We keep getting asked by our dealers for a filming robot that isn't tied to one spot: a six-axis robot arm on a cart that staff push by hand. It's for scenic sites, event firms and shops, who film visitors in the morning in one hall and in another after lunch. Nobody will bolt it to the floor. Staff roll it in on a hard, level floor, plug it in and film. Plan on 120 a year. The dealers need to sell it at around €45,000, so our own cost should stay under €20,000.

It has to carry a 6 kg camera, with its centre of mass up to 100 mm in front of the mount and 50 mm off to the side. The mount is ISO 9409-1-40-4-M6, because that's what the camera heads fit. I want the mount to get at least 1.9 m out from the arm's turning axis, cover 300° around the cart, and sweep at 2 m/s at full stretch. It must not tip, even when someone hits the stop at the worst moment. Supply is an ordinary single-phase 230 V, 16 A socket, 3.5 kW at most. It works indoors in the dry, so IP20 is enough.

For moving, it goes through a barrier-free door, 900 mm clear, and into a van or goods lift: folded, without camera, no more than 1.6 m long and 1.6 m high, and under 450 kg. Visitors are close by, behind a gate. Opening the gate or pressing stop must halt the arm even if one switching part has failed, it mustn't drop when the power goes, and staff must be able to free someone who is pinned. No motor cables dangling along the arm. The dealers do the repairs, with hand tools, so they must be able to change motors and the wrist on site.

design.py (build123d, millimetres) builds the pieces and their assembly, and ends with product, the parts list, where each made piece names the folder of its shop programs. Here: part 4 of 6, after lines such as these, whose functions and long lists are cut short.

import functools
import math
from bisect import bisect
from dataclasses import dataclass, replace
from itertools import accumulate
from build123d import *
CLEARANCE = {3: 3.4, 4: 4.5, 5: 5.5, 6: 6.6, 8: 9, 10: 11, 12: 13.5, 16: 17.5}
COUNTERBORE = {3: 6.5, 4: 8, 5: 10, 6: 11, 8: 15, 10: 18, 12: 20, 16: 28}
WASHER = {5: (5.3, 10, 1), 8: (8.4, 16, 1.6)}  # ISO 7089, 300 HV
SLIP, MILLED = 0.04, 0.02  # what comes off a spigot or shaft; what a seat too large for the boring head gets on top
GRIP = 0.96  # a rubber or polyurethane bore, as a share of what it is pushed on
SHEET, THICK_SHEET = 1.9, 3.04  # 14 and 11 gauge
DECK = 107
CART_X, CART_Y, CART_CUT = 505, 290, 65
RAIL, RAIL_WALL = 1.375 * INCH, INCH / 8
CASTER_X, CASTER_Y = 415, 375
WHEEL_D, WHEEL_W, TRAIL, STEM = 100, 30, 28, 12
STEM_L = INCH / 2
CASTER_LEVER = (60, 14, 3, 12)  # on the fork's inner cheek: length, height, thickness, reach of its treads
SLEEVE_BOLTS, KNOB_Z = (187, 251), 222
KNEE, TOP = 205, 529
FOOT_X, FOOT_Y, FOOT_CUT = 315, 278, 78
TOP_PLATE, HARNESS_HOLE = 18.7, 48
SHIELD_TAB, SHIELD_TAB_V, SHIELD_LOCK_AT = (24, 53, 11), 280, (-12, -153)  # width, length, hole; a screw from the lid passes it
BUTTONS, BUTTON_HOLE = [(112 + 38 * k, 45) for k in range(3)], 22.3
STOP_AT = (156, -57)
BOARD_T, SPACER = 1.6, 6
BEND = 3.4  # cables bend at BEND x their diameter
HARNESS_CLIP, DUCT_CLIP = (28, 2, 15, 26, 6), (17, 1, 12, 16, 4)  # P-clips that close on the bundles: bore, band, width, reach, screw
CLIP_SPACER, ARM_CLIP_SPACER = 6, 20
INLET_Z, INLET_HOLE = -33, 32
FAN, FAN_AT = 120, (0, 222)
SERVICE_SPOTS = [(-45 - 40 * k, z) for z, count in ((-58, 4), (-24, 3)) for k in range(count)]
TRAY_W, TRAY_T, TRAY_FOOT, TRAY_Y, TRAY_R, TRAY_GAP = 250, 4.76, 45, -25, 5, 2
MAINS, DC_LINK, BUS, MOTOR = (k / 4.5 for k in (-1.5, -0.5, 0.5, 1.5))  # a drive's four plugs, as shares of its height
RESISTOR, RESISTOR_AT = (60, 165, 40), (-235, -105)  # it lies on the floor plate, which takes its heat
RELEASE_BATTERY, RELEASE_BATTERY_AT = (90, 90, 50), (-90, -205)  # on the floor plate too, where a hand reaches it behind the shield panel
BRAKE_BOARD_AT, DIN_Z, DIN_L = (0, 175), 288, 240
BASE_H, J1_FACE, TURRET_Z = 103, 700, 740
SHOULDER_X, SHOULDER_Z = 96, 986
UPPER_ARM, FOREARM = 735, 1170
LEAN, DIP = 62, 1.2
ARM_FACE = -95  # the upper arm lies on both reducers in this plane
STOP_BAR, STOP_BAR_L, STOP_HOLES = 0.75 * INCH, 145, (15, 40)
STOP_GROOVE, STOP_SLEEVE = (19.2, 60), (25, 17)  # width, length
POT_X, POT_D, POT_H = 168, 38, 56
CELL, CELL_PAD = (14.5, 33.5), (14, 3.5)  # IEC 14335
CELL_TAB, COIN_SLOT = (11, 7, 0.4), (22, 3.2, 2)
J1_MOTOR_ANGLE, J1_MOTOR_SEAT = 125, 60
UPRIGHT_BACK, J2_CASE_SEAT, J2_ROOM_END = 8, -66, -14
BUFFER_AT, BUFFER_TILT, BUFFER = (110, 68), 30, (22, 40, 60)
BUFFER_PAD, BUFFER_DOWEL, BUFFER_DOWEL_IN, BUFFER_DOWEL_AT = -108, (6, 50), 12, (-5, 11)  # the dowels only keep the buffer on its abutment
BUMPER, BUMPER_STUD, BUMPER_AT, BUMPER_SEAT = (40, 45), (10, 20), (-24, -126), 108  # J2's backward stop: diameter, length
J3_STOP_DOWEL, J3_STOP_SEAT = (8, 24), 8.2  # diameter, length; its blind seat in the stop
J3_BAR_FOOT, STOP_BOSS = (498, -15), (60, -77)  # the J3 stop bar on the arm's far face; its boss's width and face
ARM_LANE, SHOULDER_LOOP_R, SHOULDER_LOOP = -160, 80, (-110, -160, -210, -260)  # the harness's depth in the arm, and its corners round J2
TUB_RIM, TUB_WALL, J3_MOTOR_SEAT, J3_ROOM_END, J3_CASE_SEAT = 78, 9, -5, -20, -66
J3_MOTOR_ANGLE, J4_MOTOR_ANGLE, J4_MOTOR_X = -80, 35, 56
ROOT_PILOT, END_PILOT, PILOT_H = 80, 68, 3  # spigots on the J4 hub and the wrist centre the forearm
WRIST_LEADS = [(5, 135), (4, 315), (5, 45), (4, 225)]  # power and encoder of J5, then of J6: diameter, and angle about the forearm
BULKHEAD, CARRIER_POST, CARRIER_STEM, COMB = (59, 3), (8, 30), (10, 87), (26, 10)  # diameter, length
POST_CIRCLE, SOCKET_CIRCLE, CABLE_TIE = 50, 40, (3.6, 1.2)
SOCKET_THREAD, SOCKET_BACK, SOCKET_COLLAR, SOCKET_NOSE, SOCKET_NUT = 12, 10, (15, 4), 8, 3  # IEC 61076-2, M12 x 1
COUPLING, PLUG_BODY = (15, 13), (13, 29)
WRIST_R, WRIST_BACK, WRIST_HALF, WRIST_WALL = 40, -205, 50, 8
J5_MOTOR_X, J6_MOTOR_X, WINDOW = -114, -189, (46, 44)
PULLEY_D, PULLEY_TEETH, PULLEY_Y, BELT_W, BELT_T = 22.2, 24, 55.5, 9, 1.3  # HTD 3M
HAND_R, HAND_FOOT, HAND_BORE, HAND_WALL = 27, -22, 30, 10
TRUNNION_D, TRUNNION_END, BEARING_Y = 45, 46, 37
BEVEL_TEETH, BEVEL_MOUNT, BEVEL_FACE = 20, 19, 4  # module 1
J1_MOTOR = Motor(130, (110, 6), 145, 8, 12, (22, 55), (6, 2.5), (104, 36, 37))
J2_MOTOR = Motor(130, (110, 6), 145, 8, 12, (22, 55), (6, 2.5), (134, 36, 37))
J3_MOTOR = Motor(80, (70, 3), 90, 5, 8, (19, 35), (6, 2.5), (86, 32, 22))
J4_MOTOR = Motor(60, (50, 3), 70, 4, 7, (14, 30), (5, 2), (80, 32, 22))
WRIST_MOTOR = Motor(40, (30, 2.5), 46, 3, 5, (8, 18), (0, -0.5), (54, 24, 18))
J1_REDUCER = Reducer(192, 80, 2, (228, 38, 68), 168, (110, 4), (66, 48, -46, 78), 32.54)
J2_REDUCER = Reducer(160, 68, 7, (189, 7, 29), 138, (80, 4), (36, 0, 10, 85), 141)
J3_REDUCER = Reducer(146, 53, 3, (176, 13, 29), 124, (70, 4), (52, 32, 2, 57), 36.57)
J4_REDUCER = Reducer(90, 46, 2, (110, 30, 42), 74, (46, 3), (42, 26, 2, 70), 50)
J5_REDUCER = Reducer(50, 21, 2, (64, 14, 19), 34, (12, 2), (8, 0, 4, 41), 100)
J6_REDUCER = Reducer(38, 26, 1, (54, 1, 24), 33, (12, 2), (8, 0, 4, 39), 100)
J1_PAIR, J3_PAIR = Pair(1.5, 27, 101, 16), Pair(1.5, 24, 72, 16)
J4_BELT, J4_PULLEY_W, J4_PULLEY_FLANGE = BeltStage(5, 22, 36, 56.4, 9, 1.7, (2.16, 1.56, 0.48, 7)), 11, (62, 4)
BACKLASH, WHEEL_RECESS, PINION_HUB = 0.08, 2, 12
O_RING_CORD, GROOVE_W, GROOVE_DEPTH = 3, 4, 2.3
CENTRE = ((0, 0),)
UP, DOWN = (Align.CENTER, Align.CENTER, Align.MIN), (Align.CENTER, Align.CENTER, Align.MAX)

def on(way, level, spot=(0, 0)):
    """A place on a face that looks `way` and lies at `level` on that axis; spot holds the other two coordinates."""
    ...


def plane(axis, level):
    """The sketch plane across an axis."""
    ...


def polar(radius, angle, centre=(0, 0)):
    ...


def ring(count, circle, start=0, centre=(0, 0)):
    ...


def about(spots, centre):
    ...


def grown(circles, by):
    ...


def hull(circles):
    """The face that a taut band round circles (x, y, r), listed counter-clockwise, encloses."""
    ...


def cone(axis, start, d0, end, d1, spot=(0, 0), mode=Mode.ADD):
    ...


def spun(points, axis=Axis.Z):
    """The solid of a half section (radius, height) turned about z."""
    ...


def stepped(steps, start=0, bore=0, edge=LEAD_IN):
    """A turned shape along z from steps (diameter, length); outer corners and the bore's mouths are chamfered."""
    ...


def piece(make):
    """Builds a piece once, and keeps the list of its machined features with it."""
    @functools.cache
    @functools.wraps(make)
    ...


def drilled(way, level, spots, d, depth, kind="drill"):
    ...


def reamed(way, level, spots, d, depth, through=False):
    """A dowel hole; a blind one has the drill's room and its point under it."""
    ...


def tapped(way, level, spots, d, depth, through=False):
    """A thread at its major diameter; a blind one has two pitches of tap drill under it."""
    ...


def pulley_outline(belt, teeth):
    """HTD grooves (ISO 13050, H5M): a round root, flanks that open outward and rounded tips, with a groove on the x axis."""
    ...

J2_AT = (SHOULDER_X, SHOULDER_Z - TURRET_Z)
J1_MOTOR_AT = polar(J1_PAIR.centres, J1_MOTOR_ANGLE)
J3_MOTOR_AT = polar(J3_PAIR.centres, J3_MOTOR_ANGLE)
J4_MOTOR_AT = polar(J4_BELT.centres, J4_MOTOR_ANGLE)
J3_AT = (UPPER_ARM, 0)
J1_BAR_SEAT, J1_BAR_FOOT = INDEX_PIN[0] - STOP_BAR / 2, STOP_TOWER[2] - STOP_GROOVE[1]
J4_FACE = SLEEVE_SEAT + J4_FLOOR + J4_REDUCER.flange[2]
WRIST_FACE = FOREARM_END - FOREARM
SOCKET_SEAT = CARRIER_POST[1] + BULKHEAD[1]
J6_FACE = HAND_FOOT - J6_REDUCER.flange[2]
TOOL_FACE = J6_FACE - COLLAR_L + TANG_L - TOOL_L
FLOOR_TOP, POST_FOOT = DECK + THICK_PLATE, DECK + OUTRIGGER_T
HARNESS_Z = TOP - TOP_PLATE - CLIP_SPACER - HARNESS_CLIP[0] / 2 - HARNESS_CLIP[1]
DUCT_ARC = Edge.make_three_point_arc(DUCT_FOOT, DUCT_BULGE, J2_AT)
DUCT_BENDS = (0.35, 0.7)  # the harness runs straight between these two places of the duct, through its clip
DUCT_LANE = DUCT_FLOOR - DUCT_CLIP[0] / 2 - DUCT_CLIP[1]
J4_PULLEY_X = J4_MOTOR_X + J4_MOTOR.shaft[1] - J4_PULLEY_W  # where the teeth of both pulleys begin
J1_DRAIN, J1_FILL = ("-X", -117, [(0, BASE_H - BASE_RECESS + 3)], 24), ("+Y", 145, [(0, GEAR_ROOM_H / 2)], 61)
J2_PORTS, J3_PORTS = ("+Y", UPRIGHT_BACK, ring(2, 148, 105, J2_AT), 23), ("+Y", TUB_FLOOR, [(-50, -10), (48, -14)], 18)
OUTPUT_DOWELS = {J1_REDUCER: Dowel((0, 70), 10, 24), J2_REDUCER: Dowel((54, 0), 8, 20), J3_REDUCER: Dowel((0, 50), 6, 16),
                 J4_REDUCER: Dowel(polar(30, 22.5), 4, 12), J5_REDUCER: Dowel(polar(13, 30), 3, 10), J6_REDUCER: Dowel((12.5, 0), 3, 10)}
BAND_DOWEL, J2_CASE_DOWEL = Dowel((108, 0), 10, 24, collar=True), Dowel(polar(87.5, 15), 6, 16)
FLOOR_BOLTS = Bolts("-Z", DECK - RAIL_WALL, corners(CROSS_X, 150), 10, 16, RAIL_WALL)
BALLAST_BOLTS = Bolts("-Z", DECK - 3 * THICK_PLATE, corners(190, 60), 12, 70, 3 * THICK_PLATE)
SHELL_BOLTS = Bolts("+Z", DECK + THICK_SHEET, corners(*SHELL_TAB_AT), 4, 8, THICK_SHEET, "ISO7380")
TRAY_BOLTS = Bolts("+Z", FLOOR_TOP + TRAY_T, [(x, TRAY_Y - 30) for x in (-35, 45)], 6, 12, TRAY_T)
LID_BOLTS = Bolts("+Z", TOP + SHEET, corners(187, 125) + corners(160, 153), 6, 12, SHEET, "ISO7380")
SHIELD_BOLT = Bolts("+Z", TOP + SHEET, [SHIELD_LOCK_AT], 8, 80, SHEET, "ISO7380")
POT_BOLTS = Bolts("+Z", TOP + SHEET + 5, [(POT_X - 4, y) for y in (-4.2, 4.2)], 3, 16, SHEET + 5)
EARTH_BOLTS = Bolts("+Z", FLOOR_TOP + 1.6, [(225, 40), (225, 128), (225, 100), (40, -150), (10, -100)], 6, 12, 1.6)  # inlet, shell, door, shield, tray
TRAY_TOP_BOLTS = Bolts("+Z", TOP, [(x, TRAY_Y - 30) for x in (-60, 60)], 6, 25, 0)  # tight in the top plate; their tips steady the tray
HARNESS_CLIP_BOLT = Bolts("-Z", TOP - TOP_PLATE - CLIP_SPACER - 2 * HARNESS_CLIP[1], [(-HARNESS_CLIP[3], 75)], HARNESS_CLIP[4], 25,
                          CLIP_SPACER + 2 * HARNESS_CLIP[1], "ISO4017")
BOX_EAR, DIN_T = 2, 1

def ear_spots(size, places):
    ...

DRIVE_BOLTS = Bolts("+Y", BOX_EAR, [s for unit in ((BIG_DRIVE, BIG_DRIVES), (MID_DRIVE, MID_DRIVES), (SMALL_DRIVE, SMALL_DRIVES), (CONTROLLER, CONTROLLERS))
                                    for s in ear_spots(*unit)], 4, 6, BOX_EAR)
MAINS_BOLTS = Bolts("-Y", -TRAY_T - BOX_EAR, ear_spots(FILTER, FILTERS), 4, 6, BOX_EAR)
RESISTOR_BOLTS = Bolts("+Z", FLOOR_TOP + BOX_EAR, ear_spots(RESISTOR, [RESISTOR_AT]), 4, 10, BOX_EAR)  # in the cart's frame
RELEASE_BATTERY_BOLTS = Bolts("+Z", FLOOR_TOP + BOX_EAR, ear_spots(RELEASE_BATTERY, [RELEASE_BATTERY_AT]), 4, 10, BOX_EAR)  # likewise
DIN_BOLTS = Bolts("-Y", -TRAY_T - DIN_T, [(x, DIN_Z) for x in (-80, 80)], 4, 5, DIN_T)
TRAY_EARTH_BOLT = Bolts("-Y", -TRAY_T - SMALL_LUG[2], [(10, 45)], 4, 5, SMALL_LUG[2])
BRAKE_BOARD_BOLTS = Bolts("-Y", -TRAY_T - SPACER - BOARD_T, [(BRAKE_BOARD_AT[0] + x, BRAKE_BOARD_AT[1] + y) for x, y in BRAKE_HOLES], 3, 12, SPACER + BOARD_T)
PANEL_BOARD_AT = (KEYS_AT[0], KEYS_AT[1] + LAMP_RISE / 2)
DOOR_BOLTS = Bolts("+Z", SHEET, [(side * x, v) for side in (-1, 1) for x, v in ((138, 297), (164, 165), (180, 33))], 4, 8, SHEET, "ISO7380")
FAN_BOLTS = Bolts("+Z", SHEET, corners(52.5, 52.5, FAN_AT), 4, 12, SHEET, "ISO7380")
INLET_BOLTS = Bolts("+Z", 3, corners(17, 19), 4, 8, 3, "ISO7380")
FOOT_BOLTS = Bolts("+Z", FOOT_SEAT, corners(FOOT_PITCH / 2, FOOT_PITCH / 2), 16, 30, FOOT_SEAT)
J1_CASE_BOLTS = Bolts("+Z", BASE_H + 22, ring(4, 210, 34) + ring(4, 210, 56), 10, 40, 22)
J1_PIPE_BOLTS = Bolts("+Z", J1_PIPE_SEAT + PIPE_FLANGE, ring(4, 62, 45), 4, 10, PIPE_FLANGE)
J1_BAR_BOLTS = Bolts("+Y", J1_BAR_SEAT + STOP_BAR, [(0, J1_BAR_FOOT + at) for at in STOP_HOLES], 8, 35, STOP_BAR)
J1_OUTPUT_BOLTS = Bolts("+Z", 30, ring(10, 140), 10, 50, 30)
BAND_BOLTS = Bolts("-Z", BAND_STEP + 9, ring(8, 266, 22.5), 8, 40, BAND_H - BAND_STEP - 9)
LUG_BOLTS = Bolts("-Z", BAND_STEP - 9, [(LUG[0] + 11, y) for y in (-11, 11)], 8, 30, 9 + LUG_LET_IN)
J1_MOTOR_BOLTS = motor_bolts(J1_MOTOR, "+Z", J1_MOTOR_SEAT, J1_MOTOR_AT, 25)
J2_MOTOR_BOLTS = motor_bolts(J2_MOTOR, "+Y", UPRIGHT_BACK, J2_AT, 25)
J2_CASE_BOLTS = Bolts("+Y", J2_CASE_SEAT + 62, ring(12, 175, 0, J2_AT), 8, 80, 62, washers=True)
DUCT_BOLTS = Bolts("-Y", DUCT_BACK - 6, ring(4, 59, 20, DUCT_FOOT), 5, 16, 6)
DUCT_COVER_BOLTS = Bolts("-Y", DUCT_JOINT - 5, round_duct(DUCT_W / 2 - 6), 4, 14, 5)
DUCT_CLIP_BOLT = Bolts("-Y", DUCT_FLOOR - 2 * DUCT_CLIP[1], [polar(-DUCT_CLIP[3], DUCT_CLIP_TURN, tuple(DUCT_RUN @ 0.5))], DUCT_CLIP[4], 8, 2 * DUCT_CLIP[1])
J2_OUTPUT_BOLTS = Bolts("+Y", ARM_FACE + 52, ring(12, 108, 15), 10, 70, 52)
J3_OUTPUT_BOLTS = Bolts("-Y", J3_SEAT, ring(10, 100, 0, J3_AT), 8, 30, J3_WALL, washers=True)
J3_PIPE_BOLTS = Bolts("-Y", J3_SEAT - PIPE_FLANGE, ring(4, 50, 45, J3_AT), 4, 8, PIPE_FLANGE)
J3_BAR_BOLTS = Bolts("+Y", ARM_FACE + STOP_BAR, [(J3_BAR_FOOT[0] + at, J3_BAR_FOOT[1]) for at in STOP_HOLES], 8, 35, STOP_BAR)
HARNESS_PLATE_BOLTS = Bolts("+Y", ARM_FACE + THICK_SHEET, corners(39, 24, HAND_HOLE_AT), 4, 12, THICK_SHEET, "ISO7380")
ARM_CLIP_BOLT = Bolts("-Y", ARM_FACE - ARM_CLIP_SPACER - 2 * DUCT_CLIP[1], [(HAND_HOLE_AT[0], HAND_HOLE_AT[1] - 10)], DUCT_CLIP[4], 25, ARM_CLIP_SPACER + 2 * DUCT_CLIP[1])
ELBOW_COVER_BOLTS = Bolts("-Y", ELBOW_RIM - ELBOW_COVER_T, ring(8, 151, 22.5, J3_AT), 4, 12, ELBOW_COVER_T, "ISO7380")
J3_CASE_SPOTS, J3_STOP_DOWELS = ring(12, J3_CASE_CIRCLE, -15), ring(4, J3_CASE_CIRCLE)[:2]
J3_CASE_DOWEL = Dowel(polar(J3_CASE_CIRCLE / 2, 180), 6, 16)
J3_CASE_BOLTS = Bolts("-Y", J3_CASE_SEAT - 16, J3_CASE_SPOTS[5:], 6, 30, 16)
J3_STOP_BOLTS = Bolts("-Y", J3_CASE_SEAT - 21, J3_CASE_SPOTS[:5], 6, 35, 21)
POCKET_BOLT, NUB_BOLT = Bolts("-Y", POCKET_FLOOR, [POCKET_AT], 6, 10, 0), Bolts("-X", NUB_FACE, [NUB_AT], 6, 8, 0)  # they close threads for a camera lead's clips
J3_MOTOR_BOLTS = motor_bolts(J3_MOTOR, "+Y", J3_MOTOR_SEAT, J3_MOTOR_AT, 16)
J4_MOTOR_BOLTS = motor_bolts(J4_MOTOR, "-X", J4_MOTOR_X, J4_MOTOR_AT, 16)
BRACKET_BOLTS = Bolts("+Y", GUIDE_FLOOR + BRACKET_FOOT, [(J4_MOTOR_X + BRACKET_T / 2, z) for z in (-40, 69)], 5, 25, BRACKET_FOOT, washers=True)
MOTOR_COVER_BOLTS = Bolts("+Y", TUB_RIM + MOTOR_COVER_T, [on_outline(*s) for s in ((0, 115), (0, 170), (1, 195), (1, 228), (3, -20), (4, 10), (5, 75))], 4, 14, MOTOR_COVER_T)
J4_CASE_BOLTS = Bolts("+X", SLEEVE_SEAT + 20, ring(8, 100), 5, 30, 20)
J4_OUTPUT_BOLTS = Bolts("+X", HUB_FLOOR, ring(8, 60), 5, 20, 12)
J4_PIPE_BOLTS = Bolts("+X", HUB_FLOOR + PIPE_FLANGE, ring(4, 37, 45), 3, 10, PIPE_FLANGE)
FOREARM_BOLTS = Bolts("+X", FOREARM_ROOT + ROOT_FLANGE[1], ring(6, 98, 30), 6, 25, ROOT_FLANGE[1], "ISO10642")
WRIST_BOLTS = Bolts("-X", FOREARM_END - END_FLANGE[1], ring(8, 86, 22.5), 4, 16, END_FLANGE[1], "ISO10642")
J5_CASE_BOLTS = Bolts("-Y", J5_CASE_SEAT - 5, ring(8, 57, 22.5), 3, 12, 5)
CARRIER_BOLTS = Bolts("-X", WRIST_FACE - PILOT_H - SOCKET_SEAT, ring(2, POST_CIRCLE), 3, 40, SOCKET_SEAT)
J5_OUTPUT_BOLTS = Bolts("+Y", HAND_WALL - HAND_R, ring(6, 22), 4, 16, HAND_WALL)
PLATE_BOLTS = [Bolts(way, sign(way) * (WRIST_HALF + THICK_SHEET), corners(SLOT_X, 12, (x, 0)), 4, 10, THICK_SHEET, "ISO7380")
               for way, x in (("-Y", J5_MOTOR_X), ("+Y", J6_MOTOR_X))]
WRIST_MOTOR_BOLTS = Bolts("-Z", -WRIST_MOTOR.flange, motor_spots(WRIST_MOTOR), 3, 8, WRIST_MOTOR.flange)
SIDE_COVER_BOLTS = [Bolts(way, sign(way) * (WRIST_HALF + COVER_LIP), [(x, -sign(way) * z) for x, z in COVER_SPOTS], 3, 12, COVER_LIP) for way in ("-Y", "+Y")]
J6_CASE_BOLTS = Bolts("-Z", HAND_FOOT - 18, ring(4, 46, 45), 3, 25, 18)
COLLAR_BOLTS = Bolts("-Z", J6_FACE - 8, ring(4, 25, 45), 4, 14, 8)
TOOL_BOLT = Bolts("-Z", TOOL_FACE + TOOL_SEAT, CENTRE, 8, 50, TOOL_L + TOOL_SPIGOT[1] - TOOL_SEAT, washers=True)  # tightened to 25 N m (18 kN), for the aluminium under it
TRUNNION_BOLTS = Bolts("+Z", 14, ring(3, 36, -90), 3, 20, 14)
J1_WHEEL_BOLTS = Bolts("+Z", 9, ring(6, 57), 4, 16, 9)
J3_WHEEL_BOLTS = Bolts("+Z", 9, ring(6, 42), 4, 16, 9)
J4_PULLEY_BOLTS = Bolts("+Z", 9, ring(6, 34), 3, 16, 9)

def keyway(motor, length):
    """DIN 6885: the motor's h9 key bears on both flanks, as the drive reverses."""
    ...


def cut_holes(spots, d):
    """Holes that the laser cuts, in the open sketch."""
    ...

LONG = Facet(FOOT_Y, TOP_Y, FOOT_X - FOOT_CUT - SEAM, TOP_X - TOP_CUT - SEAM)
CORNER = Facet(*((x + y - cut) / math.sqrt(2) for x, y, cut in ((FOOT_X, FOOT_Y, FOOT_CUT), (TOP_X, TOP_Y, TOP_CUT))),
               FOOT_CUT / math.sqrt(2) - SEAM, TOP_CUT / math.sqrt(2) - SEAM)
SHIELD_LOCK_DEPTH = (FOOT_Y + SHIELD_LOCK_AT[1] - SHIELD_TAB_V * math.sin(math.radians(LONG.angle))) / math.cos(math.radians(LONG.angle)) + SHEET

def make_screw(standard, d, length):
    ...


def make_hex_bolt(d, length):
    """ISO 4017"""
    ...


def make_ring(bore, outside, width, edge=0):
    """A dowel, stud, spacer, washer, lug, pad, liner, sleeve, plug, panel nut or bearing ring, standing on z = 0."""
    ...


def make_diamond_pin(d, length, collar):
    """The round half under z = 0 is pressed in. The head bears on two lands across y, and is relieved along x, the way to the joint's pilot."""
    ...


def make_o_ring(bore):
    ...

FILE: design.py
def race(reducer, d, rise, play=0.0):
    third = reducer.length / 4
    return stepped([(d + 2 * play, third - play), (d + 2 * (rise + play), third + 2 * play), (d + 2 * play, 2 * third - play)], -reducer.length, edge=0)


def o_ring_depth(reducer):
    return reducer.flange[2] + min(11, (reducer.length - reducer.flange[2]) / 2)


def reducer_case(reducer, sealed=False):
    d, front, back = reducer.flange
    steps = [(reducer.body - SLIP, reducer.length - back), (d, back - front), (reducer.body - SLIP, front - reducer.proud)]
    with BuildPart() as p:
        add(stepped([s for s in steps if s[1]], -reducer.length))
        add(race(reducer, reducer.output, reducer.body / 40, 0.04), mode=Mode.SUBTRACT)
        if sealed:
            add(stepped([(reducer.body + 2, GROOVE_W)], -o_ring_depth(reducer) - GROOVE_W / 2, bore=reducer.body - 2 * GROOVE_DEPTH, edge=0), mode=Mode.SUBTRACT)
    return p.part


def reducer_output(reducer):
    d, bore, front, _ = reducer.hub
    with BuildPart() as p:
        add(race(reducer, reducer.output, reducer.body / 40))
        add(stepped([(reducer.spigot[0] - SLIP, reducer.spigot[1] + 1)], -1, edge=0.3))
        with BuildPart(mode=Mode.SUBTRACT):
            add(race(reducer, d, 3, 0.04))
            if bore:
                Cylinder(d / 2 + 0.04, 2 * reducer.spigot[1])
            else:
                with Locations((0, 0, 1 - front)):
                    Cylinder(d, front, align=UP, mode=Mode.SUBTRACT)
    return p.part


def reducer_input(reducer):
    d, bore, front, back = reducer.hub
    third = reducer.length / 4
    with BuildPart() as p:
        add(stepped([(d - SLIP, back - 3 * third), (d + 6, third), (d - SLIP, 2 * third - front)], -back, bore=bore, edge=0.3))
    return p.part


@piece
def make_j1_case():
    seat, top, r = J1_CASE_BOLTS.grip - J1_REDUCER.flange[2], -J1_REDUCER.flange[1], J1_REDUCER.body / 2
    with BuildPart() as p:
        add(reducer_case(J1_REDUCER, sealed=True))
        add(spun([(r - 1, top), (r + 4, top), (r - 1, top + 6)]))
        with BuildSketch(plane("Y", 4 - r)):
            with Locations((0, top)):
                Ellipse(24, 11)
        extrude(amount=12)
        with BuildSketch(Plane.XY.offset(seat)):
            with PolarLocations(J1_REDUCER.body / 2 + 20, 4, 45):
                Rectangle(80, 84)
            Circle(J1_REDUCER.body / 2 + 0.3, mode=Mode.SUBTRACT)
        extrude(amount=20, mode=Mode.SUBTRACT)
        cone("Z", -J1_REDUCER.flange[1] - 1, 14, 8 - J1_REDUCER.flange[1], 8, (J1_REDUCER.body / 2 + 10, 0))
        drilled("+Z", seat, J1_CASE_BOLTS.spots, CLEARANCE[J1_CASE_BOLTS.d], J1_CASE_BOLTS.grip)
    return p.part


@piece
def make_j2_case():
    _, front, back = J2_REDUCER.flange
    with BuildPart() as p:
        add(reducer_case(J2_REDUCER, sealed=True))
        tapped("-Z", -back, about(J2_CASE_BOLTS.spots, J2_AT), J2_CASE_BOLTS.d, back - front, through=True)
        J2_CASE_DOWEL.hole("-Z", -back)
    return p.part


CASE_BOLTS = {J3_REDUCER: replace(J3_CASE_BOLTS, spots=J3_CASE_SPOTS), J4_REDUCER: J4_CASE_BOLTS, J5_REDUCER: J5_CASE_BOLTS, J6_REDUCER: J6_CASE_BOLTS}


@piece
def make_case(reducer):
    """A reducer's case with clearance holes in its flange."""
    (_, front, back), bolts = reducer.flange, CASE_BOLTS[reducer]
    with BuildPart() as p:
        add(reducer_case(reducer, sealed=reducer is J3_REDUCER))
        drilled("+Z", -front, bolts.spots, CLEARANCE[bolts.d], back - front)
        if back - front > bolts.grip:
            drilled("+Z", -front, bolts.spots, COUNTERBORE[bolts.d], back - front - bolts.grip)
        if reducer is J3_REDUCER:
            reamed("+Z", -front, J3_STOP_DOWELS, J3_STOP_DOWEL[0], back - front, through=True)
            J3_CASE_DOWEL.hole("-Z", -back)
    return p.part

OUTPUT_THREADS = {J1_REDUCER: (J1_OUTPUT_BOLTS, (0, 0)), J3_REDUCER: (J3_OUTPUT_BOLTS, J3_AT), J4_REDUCER: (J4_OUTPUT_BOLTS, (0, 0)),
                  J5_REDUCER: (J5_OUTPUT_BOLTS, (0, 0)), J6_REDUCER: (COLLAR_BOLTS, (0, 0))}
HUB_THREADS = {J1_REDUCER: J1_WHEEL_BOLTS, J3_REDUCER: J3_WHEEL_BOLTS, J4_REDUCER: J4_PULLEY_BOLTS}


@piece
def make_output(reducer):
    with BuildPart() as p:
        add(reducer_output(reducer))
        OUTPUT_DOWELS[reducer].hole("+Z", 0)
        if reducer in OUTPUT_THREADS:
            bolts, centre = OUTPUT_THREADS[reducer]
            tapped("+Z", 0, about(bolts.spots, centre), bolts.d, bolts.depth)
        else:
            bolts = J2_OUTPUT_BOLTS
            drilled("-Z", -reducer.length, bolts.spots, COUNTERBORE[bolts.d], reducer.length - bolts.grip)
            drilled("+Z", 0, bolts.spots, CLEARANCE[bolts.d], bolts.grip)
    return p.part


@piece
def make_input(reducer):
    d, _, front, back = reducer.hub
    with BuildPart() as p:
        add(reducer_input(reducer))
        if reducer in HUB_THREADS:
            bolts = HUB_THREADS[reducer]
            way, level = ("+Z", -front) if front < 0 else ("-Z", -back)
            tapped(way, level, bolts.spots, bolts.d, bolts.depth)
        elif reducer is J2_REDUCER:
            depth = J2_MOTOR.shaft[1] - (UPRIGHT_BACK - ARM_FACE - back)
            drilled("-Z", -back, CENTRE, J2_MOTOR.shaft[0], depth)
            with Locations((0, 0, -back)):
                keyway(J2_MOTOR, depth)
        else:
            with Locations((d / 2 - 0.5, 0, -back)):
                Box(2, d, 24, align=(Align.MIN, Align.CENTER, Align.CENTER), mode=Mode.SUBTRACT)
    return p.part


@piece
def make_pulley():
    """It has one flange. The two of a belt face opposite ways, so that the second slides into the belt and none is prised over a flange."""
    r = PULLEY_D / 2
    with BuildPart() as p:
        with BuildSketch(Plane.XY.offset(1)):
            Circle(r)
            cut_holes(ring(PULLEY_TEETH, PULLEY_D - 0.5, 180 / PULLEY_TEETH), 1.8)
        extrude(amount=BELT_W + 2)
        Cylinder(r + 2, 1, align=UP)
        drilled("+Z", BELT_W + 3, CENTRE, WRIST_MOTOR.shaft[0], BELT_W + 3)
        tapped("+X", r, [(0, 6)], 3, r - 2, through=True)
    return p.part


@piece
def make_j4_motor_pulley():
    """Its teeth begin at z = 0, with the flange and the hub under them."""
    outside, hub = J4_BELT.outside(J4_BELT.small), J4_MOTOR.shaft[0] + 12
    with BuildPart() as p:
        extrude(pulley_outline(J4_BELT, J4_BELT.small), J4_PULLEY_W, dir=(0, 0, 1))
        add(stepped([(hub, PINION_HUB - 1), (outside + 5, 1)], -PINION_HUB, edge=0))
        drilled("+Z", J4_PULLEY_W, CENTRE, J4_MOTOR.shaft[0], J4_PULLEY_W + PINION_HUB)
        with Locations((0, 0, -PINION_HUB)):
            keyway(J4_MOTOR, J4_PULLEY_W + PINION_HUB)
        tapped("-X", -hub / 2, [(0, -PINION_HUB / 2)], 5, 8, through=True)
    return p.part


@piece
def make_j4_belt():
    """The belts' teeth aren't drawn"""
    pulleys = [(0, 0, J4_BELT.outside(J4_BELT.large) / 2), (J4_BELT.centres, 0, J4_BELT.outside(J4_BELT.small) / 2)]
    with BuildPart() as p:
        extrude(hull(grown(pulleys, J4_BELT.back)) - hull(pulleys), J4_BELT.width, dir=(0, 0, 1))
    return p.part


@piece
def make_belt(centres):
    with BuildPart() as p:
        with BuildSketch():
            with Locations((-centres / 2, 0)):
                SlotCenterToCenter(centres, PULLEY_D + 2 * BELT_T)
                SlotCenterToCenter(centres, PULLEY_D, mode=Mode.SUBTRACT)
        extrude(amount=BELT_W)
    return p.part


@piece
def make_mitre_gear():
    """Module 1; the cones' apex is the origin, and the hub points to +z."""
    r = BEVEL_TEETH / 2
    slant = r * math.sqrt(2)
    shrink = 1 - BEVEL_FACE / slant
    cone_point = lambda height, f=1: (f * (r + height / math.sqrt(2)), f * (r - height / math.sqrt(2)))
    flank = [(-1.6, 0.95), (-0.6, 0.9), (0, 0.73), (0.5, 0.54), (1, 0.28)]  # height over the pitch cone, half thickness
    outline = [(h, -t) for h, t in flank] + flank[::-1]
    tooth = Solid.make_loft([Wire.make_polygon([(cone_point(h, f)[0], f * t, cone_point(h, f)[1]) for h, t in outline]) for f in (0.999, shrink + 0.001)], ruled=True)
    outer, inner = cone_point(-1.25), cone_point(-1.25, shrink)
    with BuildPart() as p:
        add(spun([(4, cone_point(-1.9, shrink)[1]), cone_point(-1.9, shrink), inner, outer, cone_point(-2.8), (8, BEVEL_MOUNT - 0.5), (5.5, BEVEL_MOUNT - 0.5),
                  (5.5, BEVEL_MOUNT), (4, BEVEL_MOUNT)]))
        add([tooth.rotate(Axis.Z, 360 * k / BEVEL_TEETH) for k in range(BEVEL_TEETH)])
        tapped("+X", 8.1, [(0, BEVEL_MOUNT - 4)], 3, 6, through=True)
    return p.part


@piece
def make_eye_bolt():
    """DIN 580 M12"""
    with BuildPart() as p:
        add(stepped([(12, 20), (30, 7)], -20))
        with Locations(Location((0, 0, 26), (0, 90, 0))):
            Torus(21, 6)
    return p.part


@piece
def make_buffer():
    """It is pressed on two dowels, and its whole back lies on the turret's abutment, so that it can give half its thickness."""
    with BuildPart() as p:
        Box(*BUFFER, align=UP)
        fillet(edges().filter_by(Axis.Z), 5)
        fillet(edges().group_by(Axis.Z)[-1], 2)
        drilled("-Z", 0, ring(2, 2 * BUFFER_DOWEL_AT[1], 90, (BUFFER_DOWEL_AT[0], 0)), GRIP * BUFFER_DOWEL[0], BUFFER_DOWEL[1] - BUFFER_DOWEL_IN + 1)
    return p.part


@piece
def make_bumper():
    with BuildPart() as p:
        add(stepped([BUMPER_STUD, BUMPER], -BUMPER_STUD[1], edge=0))
        fillet(edges().group_by(Axis.Z)[-1], 5)
    return p.part


@piece
def make_stop_sleeve():
    with BuildPart() as p:
        with BuildSketch():
            RectangleRounded(STOP_SLEEVE[0], STOP_SLEEVE[0], 3)
            Rectangle(GRIP * STOP_BAR, GRIP * STOP_BAR, mode=Mode.SUBTRACT)
        extrude(amount=STOP_SLEEVE[1])
    return p.part


@piece
def make_cell():
    """Its pull tab is drawn folded under the cap; unfolded, it stands above the pot's rim."""
    with BuildPart() as p:
        add(stepped([CELL]))
        with Locations((0, 0, CELL[1])):
            Box(*CELL_TAB, align=UP)
    return p.part


@piece
def make_wrist_socket():
    with BuildPart() as p:
        add(stepped([(SOCKET_THREAD, SOCKET_BACK), SOCKET_COLLAR, (SOCKET_THREAD, SOCKET_NOSE)], -SOCKET_BACK))
    return p.part


@piece
def make_wrist_plug():
    with BuildPart() as p:
        add(stepped([COUPLING, PLUG_BODY]))
        drilled("-Z", 0, CENTRE, SOCKET_THREAD, SOCKET_NOSE + 2)
    return p.part


@piece
def make_socket_nut():
    with BuildPart() as p:
        with BuildSketch():
            RegularPolygon(SOCKET_COLLAR[0] / 2, 6, major_radius=False)
            Circle(SOCKET_THREAD / 2, mode=Mode.SUBTRACT)
        extrude(amount=SOCKET_NUT)
    return p.part


@piece
def make_cable_tie():
    width, thick = CABLE_TIE
    with BuildPart() as p:
        with BuildSketch():
            Circle(COMB[0] / 2 + thick)
            with Locations((0, COMB[0] / 2 + 2)):
                Rectangle(5, 4)
            Circle(COMB[0] / 2, mode=Mode.SUBTRACT)
        extrude(amount=width / 2, both=True)
    return p.part


AXLE = (TRAIL, WHEEL_D / 2 - DECK)


@piece
def make_caster_stem():
    with BuildPart() as p:
        add(stepped([(20, 3), (14, 4.6), (40, 1.4), (STEM, STEM_L)], -9, edge=0))
    return p.part


@piece
def make_caster_fork():
    inside = WHEEL_W / 2 + 1
    with BuildPart() as p:
        extrude(plane("Y", 0) * hull([(15, -7.5, 6), (-17, -7.5, 6), (-17, -30, 6), (*AXLE, 12)]), inside + 4, both=True)
        with Locations((30, 0, -5.9)):
            Box(104, 2 * inside, DECK, align=DOWN, mode=Mode.SUBTRACT)
        with Locations(on("-Y", 0, AXLE)):
            Cylinder(6, 2 * inside + 2)
        Cylinder(7.05, 20, mode=Mode.SUBTRACT)
    return p.part


@piece
def make_caster_lever():
    """Trodden down at one end, it locks wheel and swivel; it is drawn released, and fast to the fork"""
    length, height, thick, reach = CASTER_LEVER
    with BuildPart() as p:
        with BuildSketch():
            SlotOverall(length, height)
        extrude(amount=thick)
        with GridLocations(length - 16, 0, 2, 1):
            Box(14, thick, thick + reach, align=UP)
    return p.part


@piece
def make_caster_wheel():
    r, w = WHEEL_D / 2, WHEEL_W / 2
    half = [(6.05, w + 0.8), (13, w + 0.8), (15, w - 4), (r - 13, w - 4), (r - 11, w), (r - 4, w), (r - 1, w - 3), (r, w - 8)]
    with BuildPart() as p:
        add(spun([(x, -z) for x, z in half] + half[::-1]))
    return p.part


def panel_body():
    """The threaded barrel and contact block behind a 22 mm panel control."""
    add(stepped([(20, 26), (22, 14)], -40, edge=0))


@piece
def make_button(kind):
    with BuildPart() as p:
        panel_body()
        with BuildSketch():
            RectangleRounded(29, 29, 8)
        extrude(amount=7)
        chamfer(edges().group_by(Axis.Z)[-1], 1.5)
        with BuildSketch(Plane.XY.offset(7)):
            RectangleRounded(*((5, 20, 2) if kind == "selector" else (19, 19, 5)))
        extrude(amount=11 if kind == "selector" else 3)
    return p.part


@piece
def make_panel_unit(height):
    """A socket with its cap, an antenna, a guarded button or a rotary switch."""
    with BuildPart() as p:
        panel_body()
        add(stepped([(28, 3), (18, height - 3)]))
    return p.part


@piece
def make_stop_button():
    with BuildPart() as p:
        panel_body()
        add(spun([(0, 0), (14, 0), (14, 16), (20, 17), (20, 25), (17, 29), (9, 31), (0, 31.5)]))
    return p.part


@piece
def make_stop_collar():
    with BuildPart() as p:
        extrude(hull([(0, -1, 28), (0, 25, 8)]), 13)
        add(stepped([(22.1, 4), (44, 11)], -1, edge=0), mode=Mode.SUBTRACT)
    return p.part


@piece
def make_key():
    with BuildPart() as p:
        Box(6, 6, 3.5, align=UP)
        add(stepped([(3.5, 1), (9, SPACER + SHEET - 3)], 3.5))
    return p.part


@piece
def make_lamp():
    with BuildPart() as p:
        add(spun([(0, 0), (2.9, 0), (2.9, 1), (2.5, 1), (2.5, 6.5), (1.7, 8), (0, 8.6)]))
    return p.part


@piece
def make_inlet():
    with BuildPart() as p:
        with BuildSketch():
            RectangleRounded(46, 54, 5)
        extrude(amount=3)
        with BuildSketch():
            RectangleRounded(24, 44, 6)
        extrude(amount=36)
        add(stepped([(INLET_HOLE - 2, 58), (36, 46)], -22, edge=1.5))
        with Locations((0, -24, 40)):
            Box(14, 8, 12)
        with Locations(on("+X", 0, (13, 17))):
            Cylinder(6, 26)
        drilled("+Z", 3, INLET_BOLTS.spots, CLEARANCE[4], 3)
    return p.part


@piece
def make_fan():
    with BuildPart() as p:
        with BuildSketch():
            RectangleRounded(FAN, FAN, 6)
            Circle(FAN / 2 - 2, mode=Mode.SUBTRACT)
            Circle(21)
            with PolarLocations(FAN / 3, 7):
                Rectangle(FAN / 3, 3)
        extrude(amount=-25)
        tapped("+Z", 0, about(FAN_BOLTS.spots, FAN_AT), FAN_BOLTS.d, 25, through=True)
    return p.part


@piece
def make_unit(size):
    """A drive, controller, filter, resistor or release battery: a case with two ears, cooling fins and a row of plugs; it stands on z = 0."""
    w, h, depth = size
    with BuildPart() as p:
        Box(w, h + 20, BOX_EAR, align=UP)
        Box(w, h, depth - 10, align=UP)
        with Locations((w / 2, 0, depth / 2 - 3)), GridLocations(0, h / 7, 1, 6):
            Box(w / 3, h / 14, depth - 20, mode=Mode.SUBTRACT)
        with Locations(*((-w / 8, row * h, depth - 10) for row in (MAINS, DC_LINK, BUS, MOTOR))):
            Box(max(w / 3, 18), h / 6, 10, align=UP)
        drilled("+Z", BOX_EAR, ear_spots(size, CENTRE), CLEARANCE[4], BOX_EAR)
    return p.part


@piece
def make_din_rail():
    """EN 60715, 35 x 7.5"""
    half = [(0, 0), (13.5, 0), (13.5, 6.5), (17.5, 6.5), (17.5, 7.5), (12.5, 7.5), (12.5, DIN_T), (0, DIN_T)]
    with BuildPart() as p:
        with BuildSketch(Plane.YZ):
            Polygon(*half, align=None)
            mirror(about=Plane.YZ)
        extrude(amount=DIN_L / 2, both=True)
        drilled("+Z", DIN_T, about(DIN_BOLTS.spots, (0, DIN_Z)), CLEARANCE[4], DIN_T)
    return p.part


@piece
def make_din_unit(size):
    """Switchgear that clips on the 35 mm rail, with its terminals on the two shoulders."""
    w, h, depth = size
    with BuildPart() as p:
        with Locations((0, 0, 4)):
            Box(w, h, depth - 22, align=UP)
            Box(w, 45, depth - 4, align=UP)
        with Locations((0, 0, 7.5)):
            Box(w, 35, 1, align=DOWN, mode=Mode.SUBTRACT)
            Box(w, 32, 4, align=DOWN, mode=Mode.SUBTRACT)
    return p.part


# ---------------------------------------------------------------- where everything stands

def toward(frame, other):
    """The frame, turned about its z until its x points at the other."""
    there = (frame.inverse() * other).position
    return frame * Rot(0, 0, math.degrees(math.atan2(there.Y, there.X)))


def between(a, b, outward):
    """The place of a tube whose middle line runs from a to b and whose longer side looks outward."""
    along = (Vector(b) - Vector(a)).normalized()
    return Plane((Vector(a) + Vector(b)) / 2, along, Vector(outward).cross(along)).location


def lifted(frame, by):
    return frame * Pos(0, 0, by)


CART, BASE, BAND, TURRET = Location(), Pos(0, 0, TOP), Pos(0, 0, J1_FACE), Pos(0, 0, TURRET_Z)
ARM = Location((SHOULDER_X, 0, SHOULDER_Z), (0, -90 - LEAN, 0))
ELBOW = Location((ARM * Pos(UPPER_ARM, 0, 0)).position, (0, DIP, 0))
WRIST = ELBOW * Pos(FOREARM, 0, 0)
HAND = Location(WRIST.position)
TRAY = Pos(0, TRAY_Y, FLOOR_TOP)
TRAY_BACK, TRAY_FRONT = (lambda spot: TRAY * on("+Y", 0, spot)), (lambda spot: TRAY * on("-Y", -TRAY_T, spot))
FRONT = Pos(0, -FOOT_Y, KNEE)
REAR, RIGHT, LEFT = Rot(0, 0, 180) * FRONT, *(Rot(0, 0, turn) * Pos(0, -FOOT_X, KNEE) for turn in (90, -90))
FRONT_SLOPE, FRONT_SKIRT = FRONT * LONG.slope.location, FRONT * Plane.XZ.location
CORNER_FACETS = [Rot(0, 0, 45 + 90 * k) * Pos((-1) ** k * (FOOT_X - FOOT_Y) / math.sqrt(2), -CORNER.foot, KNEE) for k in range(4)]
SHIELD_AT, DOOR_AT = lifted(FRONT_SLOPE, SHEET), lifted(REAR * LONG.slope.location, SHEET)
INLET_AT = RIGHT * Plane.XZ.location * Pos(0, INLET_Z, SHEET)
STOP_PLACE = FRONT_SKIRT * Pos(*STOP_AT, SHEET)
BUTTON_PLACES = [FRONT_SLOPE * Pos(*spot, SHEET) for spot in BUTTONS]
PANEL_BOARD_PLACE = FRONT_SLOPE * Pos(*PANEL_BOARD_AT, -SPACER - BOARD_T)
POT = Pos(POT_X, 0, TOP + SHEET)
REAR_SKIRT, LEFT_SKIRT = REAR * Plane.XZ.location, LEFT * Plane.XZ.location
SERVICE_PLACES = [LEFT_SKIRT * Pos(*spot, SHEET) for spot in SERVICE_SPOTS]
SHIELD_TAB_AT = SHIELD_AT * Plane((SHIELD_LOCK_AT[0], SHIELD_TAB_V - THICK_SHEET / 2, -SHIELD_LOCK_DEPTH), (0, 0, -1), (0, 1, 0)).location
RESISTOR_PLACE = Pos(*RESISTOR_AT, FLOOR_TOP)
RELEASE_BATTERY_PLACE = Pos(*RELEASE_BATTERY_AT, FLOOR_TOP)
EARTH_STUDS = [REAR_SKIRT * on("-Z", 0, (-215, -45)), DOOR_AT * on("-Z", 0, (-110, 150)), SHIELD_AT * on("-Z", 0, (60, 150))]
TRAY_EARTH = TRAY_FRONT(TRAY_EARTH_BOLT.spots[0])
HARNESS_CLIP_AT = on("-Z", TOP - TOP_PLATE, HARNESS_CLIP_BOLT.spots[0])

RAIL_Z = DECK - RAIL / 2
QUARTERS = ((1, -1), (1, 1), (-1, 1), (-1, -1))
CORNER_RAILS = [Pos(i * (CART_X - CART_CUT / 2), j * (CART_Y - CART_CUT / 2), RAIL_Z) * Rot(0, 0, 45 + 90 * k) * Pos(0, RAIL / 2, 0) for k, (i, j) in enumerate(QUARTERS)]
POSTS = [(i * CASTER_X, j * CASTER_Y) for i, j in QUARTERS]
CASTERS = [Pos(x, y, DECK) * Rot(0, 0, 180 * (x > 0)) for x, y in POSTS]
CASTER_LEVERS = [at * on("+Y" if x * y > 0 else "-Y", math.copysign(WHEEL_W / 2 + 5, x * y), AXLE) for at, (x, y) in zip(CASTERS, POSTS)]
KNOBS = [on("-X" if x > 0 else "+X", x, (y, KNOB_Z)) for x, y in POSTS]


def upright(x, y, bottom, length):
    """A tube that stands on `bottom`, with its own z toward the middle of the cart."""
    return Plane((x, y, bottom + length / 2), (0, 0, 1), (-x, 0, 0)).location


J1_DRIVE = TURRET * on("-Z", J1_MOTOR_SEAT, J1_MOTOR_AT)
J2_DRIVE = TURRET * on("-Y", UPRIGHT_BACK, J2_AT) * Rot(0, 0, 180)
J3_DRIVE = ELBOW * on("-Y", J3_MOTOR_SEAT, J3_MOTOR_AT)
J4_DRIVE = ELBOW * on("+X", J4_MOTOR_X, J4_MOTOR_AT)
J5_PLATE, J6_PLATE = WRIST * on("-Y", -WRIST_HALF, (J5_MOTOR_X, 0)), WRIST * on("+Y", WRIST_HALF, (J6_MOTOR_X, 0))
J5_DRIVE, J6_DRIVE = J5_PLATE * Rot(0, 0, 90), J6_PLATE * Rot(0, 0, 90)
J2_CASE, J3_CASE = TURRET * on("-Y", ARM_FACE, J2_AT), ELBOW * on("-Y", ARM_FACE)
J4_CASE, J5_CASE, J6_CASE = ELBOW * on("+X", J4_FACE), WRIST * on("+Y", -HAND_R), HAND * on("-Z", J6_FACE)
J1_WHEEL = toward(lifted(BAND, -J1_REDUCER.hub[2]), J1_DRIVE)
J3_WHEEL = toward(ELBOW * on("+Y", ARM_FACE + J3_REDUCER.hub[3]), J3_DRIVE)
J4_PULLEY = toward(ELBOW * on("-X", J4_FACE - J4_REDUCER.hub[3]), J4_DRIVE)
STAGES = ((J1_DRIVE, J1_WHEEL, J1_PAIR, J1_MOTOR), (J3_DRIVE, J3_WHEEL, J3_PAIR, J3_MOTOR))
J1_ROTOR, J3_ROTOR = ROTORS = [toward(drive, gear) * Rot(0, 0, 180 / pair.pinion) for drive, gear, pair, _ in STAGES]
PINIONS = [lifted(rotor, motor.shaft[1] - PINION_HUB - pair.width - 1) for rotor, (_, _, pair, motor) in zip(ROTORS, STAGES)]
PINION_SCREWS = [at * on("-X", -motor.shaft[0] / 2 - 6, (0, PINION_HUB / 2)) for at, (*_, motor) in zip(PINIONS, STAGES)]
J4_MOTOR_PULLEY = lifted(J4_DRIVE, J4_PULLEY_X - J4_MOTOR_X)
J4_PULLEY_SCREW = J4_MOTOR_PULLEY * on("-X", -J4_MOTOR.shaft[0] / 2 - 6, (0, -PINION_HUB / 2))
CROSS_SHAFT, J6_MITRE = HAND * on("+Y", 0), HAND * on("-Z", 0) * Rot(0, 0, 180 / BEVEL_TEETH)
J6_INPUT = lifted(J6_MITRE, -J6_FACE)
TURNED_OVER = Pos(0, 0, BELT_W + 3) * Rot(0, 180, 0)
PULLEYS = [lifted(J5_PLATE, PULLEY_Y - WRIST_HALF), WRIST * on("-Y", -PULLEY_Y) * TURNED_OVER, lifted(J6_PLATE, PULLEY_Y - WRIST_HALF), lifted(CROSS_SHAFT, PULLEY_Y) * TURNED_OVER]
SHAFT_BEARINGS = [lifted(CROSS_SHAFT, y) for y in (BEVEL_MOUNT, TRUNNION_END - 6)]
TOOL = lifted(HAND, TOOL_FACE)
GREASE_PLUGS = [lifted(frame * on(way, face, spot), -1) for frame, (way, face, spots, _) in ((BASE, J1_DRAIN), (TURRET, J1_FILL), (TURRET, J2_PORTS), (ELBOW, J3_PORTS)) for spot in spots]
STOP_BARS = [BASE * on("+Y", J1_BAR_SEAT, (0, J1_BAR_FOOT)) * Rot(0, 0, -90), ARM * on("+Y", ARM_FACE, J3_BAR_FOOT)]
ARM_CLIP_AT, CARRIER = ARM * on("-Y", ARM_FACE, ARM_CLIP_BOLT.spots[0]), WRIST * on("-X", WRIST_FACE - PILOT_H)
WRIST_SOCKETS = [CARRIER * Pos(*polar(SOCKET_CIRCLE / 2, -angle), SOCKET_SEAT) for _, angle in WRIST_LEADS]
J2_OUTPUT, J3_OUTPUT, J5_OUTPUT = ARM * on("-Y", ARM_FACE), ARM * on("-Y", ARM_FACE, J3_AT), HAND * on("+Y", -HAND_R)

# name: the face that it stands in, the dowel, the piece that it is pressed into, and its body
DOWELS = {
    "J1 dowel": (BAND, OUTPUT_DOWELS[J1_REDUCER], "J1 output", "turret"), "Band dowel": (TURRET, BAND_DOWEL, "Turret band", "turret"),
    "J2 case dowel": (lifted(J2_CASE, -J2_REDUCER.flange[2]), J2_CASE_DOWEL, "J2 case", "turret"), "J2 dowel": (J2_OUTPUT, OUTPUT_DOWELS[J2_REDUCER], "J2 output", "upper arm"),
    "J3 case dowel": (lifted(J3_CASE, -J3_REDUCER.flange[2]), J3_CASE_DOWEL, "J3 case", "elbow"),
    "J3 dowel": (J3_OUTPUT, OUTPUT_DOWELS[J3_REDUCER], "J3 output", "upper arm"), "J4 dowel": (J4_CASE, OUTPUT_DOWELS[J4_REDUCER], "J4 output", "forearm"),
    "J5 dowel": (J5_OUTPUT, OUTPUT_DOWELS[J5_REDUCER], "J5 output", "hand"), "J6 dowel": (J6_CASE, OUTPUT_DOWELS[J6_REDUCER], "J6 output", "tool"),
}

# name: the frame, the joint, and the body that the screws move with
SCREWS = {
    "Floor screw": (CART, FLOOR_BOLTS, "cart"), "Ballast screw": (CART, BALLAST_BOLTS, "cart"), "Tray foot screw": (CART, TRAY_BOLTS, "cart"),
    "Shell screw": (CART, SHELL_BOLTS, "cart"), "Shield screw": (CART, SHIELD_BOLT, "cart"), "Resistor screw": (CART, RESISTOR_BOLTS, "cart"),
    "Release battery screw": (CART, RELEASE_BATTERY_BOLTS, "cart"),
    "Tray top screw": (CART, TRAY_TOP_BOLTS, "cart"), "Lid screw": (CART, LID_BOLTS, "cart"), "Pot screw": (CART, POT_BOLTS, "cart"),
    "Earth screw": (CART, EARTH_BOLTS, "cart"), "Tray earth screw": (TRAY, TRAY_EARTH_BOLT, "cart"), "Harness clip screw": (CART, HARNESS_CLIP_BOLT, "cart"),
    "Drive screw": (TRAY, DRIVE_BOLTS, "cart"), "Filter screw": (TRAY, MAINS_BOLTS, "cart"), "Rail screw": (TRAY, DIN_BOLTS, "cart"),
    "Board screw": (TRAY, BRAKE_BOARD_BOLTS, "cart"), "Door screw": (DOOR_AT, DOOR_BOLTS, "cart"), "Fan screw": (DOOR_AT, FAN_BOLTS, "cart"),
    "Inlet screw": (INLET_AT, INLET_BOLTS, "cart"), "Foot screw": (BASE, FOOT_BOLTS, "cart"), "J1 case screw": (BASE, J1_CASE_BOLTS, "cart"),
    "J1 pipe screw": (BASE, J1_PIPE_BOLTS, "cart"), "J1 output screw": (BAND, J1_OUTPUT_BOLTS, "turret"), "Band screw": (BAND, BAND_BOLTS, "turret"),
    "Lug screw": (BAND, LUG_BOLTS, "turret"), "J1 wheel screw": (J1_WHEEL, J1_WHEEL_BOLTS, "J1 input"), "J1 motor screw": (TURRET, J1_MOTOR_BOLTS, "turret"),

    "J2 motor screw": (TURRET, J2_MOTOR_BOLTS, "turret"), "J2 case screw": (TURRET, J2_CASE_BOLTS, "turret"), "Duct screw": (TURRET, DUCT_BOLTS, "turret"),
    "Duct clip screw": (TURRET, DUCT_CLIP_BOLT, "turret"), "J1 bar screw": (BASE, J1_BAR_BOLTS, "cart"), "J3 bar screw": (ARM, J3_BAR_BOLTS, "upper arm"),
    "Harness plate screw": (ARM, HARNESS_PLATE_BOLTS, "upper arm"), "Carrier screw": (WRIST, CARRIER_BOLTS, "forearm"),
    "Duct cover screw": (TURRET, DUCT_COVER_BOLTS, "turret"), "J2 output screw": (ARM, J2_OUTPUT_BOLTS, "upper arm"),
    "J3 output screw": (ARM, J3_OUTPUT_BOLTS, "upper arm"), "J3 pipe screw": (ARM, J3_PIPE_BOLTS, "upper arm"), "Elbow cover screw": (ARM, ELBOW_COVER_BOLTS, "upper arm"),
    "Arm clip screw": (ARM, ARM_CLIP_BOLT, "upper arm"), "J3 stop screw": (ELBOW, J3_STOP_BOLTS, "elbow"), "Pocket screw": (ELBOW, POCKET_BOLT, "elbow"), "Back screw": (ELBOW, NUB_BOLT, "elbow"),
    "J3 case screw": (ELBOW, J3_CASE_BOLTS, "elbow"), "J3 wheel screw": (J3_WHEEL, J3_WHEEL_BOLTS, "J3 input"), "J3 motor screw": (ELBOW, J3_MOTOR_BOLTS, "elbow"),
    "J4 motor screw": (ELBOW, J4_MOTOR_BOLTS, "elbow"), "Bracket screw": (ELBOW, BRACKET_BOLTS, "elbow"), "Motor cover screw": (ELBOW, MOTOR_COVER_BOLTS, "elbow"),
    "J4 case screw": (ELBOW, J4_CASE_BOLTS, "elbow"), "J4 pulley screw": (J4_PULLEY, J4_PULLEY_BOLTS, "J4 input"), "J4 output screw": (ELBOW, J4_OUTPUT_BOLTS, "forearm"),
    "J4 pipe screw": (ELBOW, J4_PIPE_BOLTS, "forearm"), "Forearm screw": (ELBOW, FOREARM_BOLTS, "forearm"), "Wrist screw": (ELBOW, WRIST_BOLTS, "forearm"),
    "J5 case screw": (WRIST, J5_CASE_BOLTS, "forearm"), "J5 motor screw": (J5_DRIVE, WRIST_MOTOR_BOLTS, "forearm"), "J6 motor screw": (J6_DRIVE, WRIST_MOTOR_BOLTS, "forearm"),
    "J5 plate screw": (WRIST, PLATE_BOLTS[0], "forearm"), "J6 plate screw": (WRIST, PLATE_BOLTS[1], "forearm"),
    "Near cover screw": (WRIST, SIDE_COVER_BOLTS[0], "forearm"), "Far cover screw": (WRIST, SIDE_COVER_BOLTS[1], "forearm"),
    "J5 output screw": (HAND, J5_OUTPUT_BOLTS, "hand"), "Trunnion screw": (lifted(CROSS_SHAFT, HAND_R), TRUNNION_BOLTS, "hand"), "J6 case screw": (HAND, J6_CASE_BOLTS, "hand"),
    "Collar screw": (HAND, COLLAR_BOLTS, "tool"), "Tool screw": (HAND, TOOL_BOLT, "tool"),
}


def screws(name):
    frame, bolts, _ = SCREWS[name]
    screw = make_hex_bolt(bolts.d, bolts.length) if bolts.standard == "ISO4017" else make_screw(bolts.standard, bolts.d, bolts.length)
    return [lifted(frame * on(bolts.way, bolts.seat, spot), bolts.lift) * screw for spot in bolts.spots]


def washers(name):
    frame, bolts, _ = SCREWS[name]
    return [frame * on(bolts.way, bolts.seat, spot) * make_ring(*WASHER[bolts.d]) for spot in bolts.spots]


def diamond_pin(frame, way, level, pin):
    """Its head looks `way`, and its relief at the joint's axis."""
    return toward(frame * on(way, level, pin.spot), frame) * make_diamond_pin(pin.d, pin.length, pin.collar)


def dowel(name, way="+Z"):
    frame, pin, _, _ = DOWELS[name]
    return diamond_pin(frame, way, 0, pin)


def o_ring(frame, seal):
    return frame * seal.place * make_o_ring(seal.bore)


# ---------------------------------------------------------------- cables
# Each is drawn as one round lead with all its cores; plugs and the ties beside them are left out

def way_points(body_name, frame, *points):
    return [(body_name, (frame * Pos(*point)).position) for point in points]


def cable(d, points, finish="black rubber", radius=0):
    """A cable along straight runs between (body, point), with an arc at every corner."""
    spots = [point for _, point in points]
    ways, runs = zip(*(((b - a).normalized(), (b - a).length) for a, b in zip(spots, spots[1:])))
    reach = [0, *(max(radius, BEND * d) * math.tan(math.radians(a.get_angle(b)) / 2) for a, b in zip(ways, ways[1:])), 0]
    room = [min(1, (run - 0.5) / (a + b + 1e-6)) for run, a, b in zip(runs, reach, reach[1:])]
    through = [[points[0][0], spots[0], ways[0]]]
    for k in range(1, len(ways)):
        back = reach[k] * min(room[k - 1], room[k])
        through += [[points[k][0], spots[k] - ways[k - 1] * back, ways[k - 1]], [points[k][0], spots[k] + ways[k] * back, ways[k]]][back < 0.5:]
    through.append([points[-1][0], spots[-1], ways[-1]])
    return {"d": d, "finish": finish, "through": [[name, [round(v, 2) for v in at], [round(v, 3) for v in way]] for name, at, way in through]}


def trunk(lanes, last=-2):
    """One lead of the harness, from under the top plate through the hollow axes, as far as its corner `last`. Its lanes: in the harness clip, in the J1 pipe, and onward.
    It is laid untwisted at the middle of each range. J2 twists the loop in the shoulder, and J3 the whole run from the arm clip to the elbow bung, both by under 180 degrees a metre."""
    def in_duct(t, back=0):
        (x, z, _), (dx, dz, _) = DUCT_ARC.position_at(t), DUCT_ARC.tangent_at(t)
        return "turret", TURRET, (x - back * dx, DUCT_LANE, z - back * dz), (-dz, 0, dx)

    def in_arm(point, heading):
        x, z = polar(1, heading + 90)
        return "upper arm", ARM, point, (x, 0, z)
    (clip_x, clip_z), clip_y = polar(DUCT_CLIP[3], 90, ARM_CLIP_BOLT.spots[0]), ARM_FACE - ARM_CLIP_SPACER - DUCT_CLIP[0] / 2 - DUCT_CLIP[1]
    loop = [in_arm((x, ARM_LANE, z), angle - 90) for angle in SHOULDER_LOOP for x, z in [polar(SHOULDER_LOOP_R, angle)]]
    run = [(clip_x - 40, clip_y, clip_z), (clip_x + 40, clip_y, clip_z), (470, ARM_LANE, clip_z), (UPPER_ARM - 50, ARM_LANE, -40), (UPPER_ARM, ARM_LANE, 0)]
    line = [("cart", CART, (0, 88, HARNESS_Z), (-1, 0, 0)), ("cart", CART, (0, 0, HARNESS_Z), (-1, 0, 0)), ("turret", TURRET, (0, 0, 10), (-1, 0, 0)),
            ("turret", TURRET, (0, -8, 72), (-1, 0, 0)), ("turret", TURRET, (26, -110, 60), (-1, 0, 0.3)), in_duct(0, 6), *map(in_duct, DUCT_BENDS), in_duct(1),
            in_arm((0, ARM_LANE, 0), SHOULDER_LOOP[0] / 2), *loop, *(in_arm(point, 0) for point in run),
            ("elbow", ELBOW, (0, -30, 0), (0, 0, -1)), ("elbow", ELBOW, (0, 0, 0), (0, 0, -1))]
    middle, points = [(frame * Pos(*point)).position for _, frame, point, _ in line], []
    for k, (name, frame, _, across) in enumerate(line[:last + 1]):
        lane = lanes[(k > 1) + (k > 2)]
        after = (middle[k + 1] - middle[k]).normalized()
        along = (after + (middle[k] - middle[k - 1]).normalized()).normalized() if k else after
        v = along.cross((frame * Pos(*across)).position - frame.position).normalized()
        offset, inward = v.cross(along) * lane[0] + v * lane[1], after - along * along.dot(after)
        mitre = inward * offset.dot(inward) / (along.dot(after) * (1 + along.dot(after)))
        points.append((name, middle[k] + offset + mitre))
    return points


def socket(size, place, row, shift=0, out=0):
    """A point on, or `out` in front of, one of the plugs of a unit behind the tray."""
    return place[0] - size[0] / 8 + shift, TRAY_Y + size[2] + out, FLOOR_TOP + place[1] + row * size[1]


def terminal(size, x, side, out=0, depth=50):
    """A point on the upper (1) or lower (-1) terminals of a unit on the rail."""
    return x, TRAY_Y - TRAY_T - depth, FLOOR_TOP + DIN_Z + side * (size[1] / 2 + out)
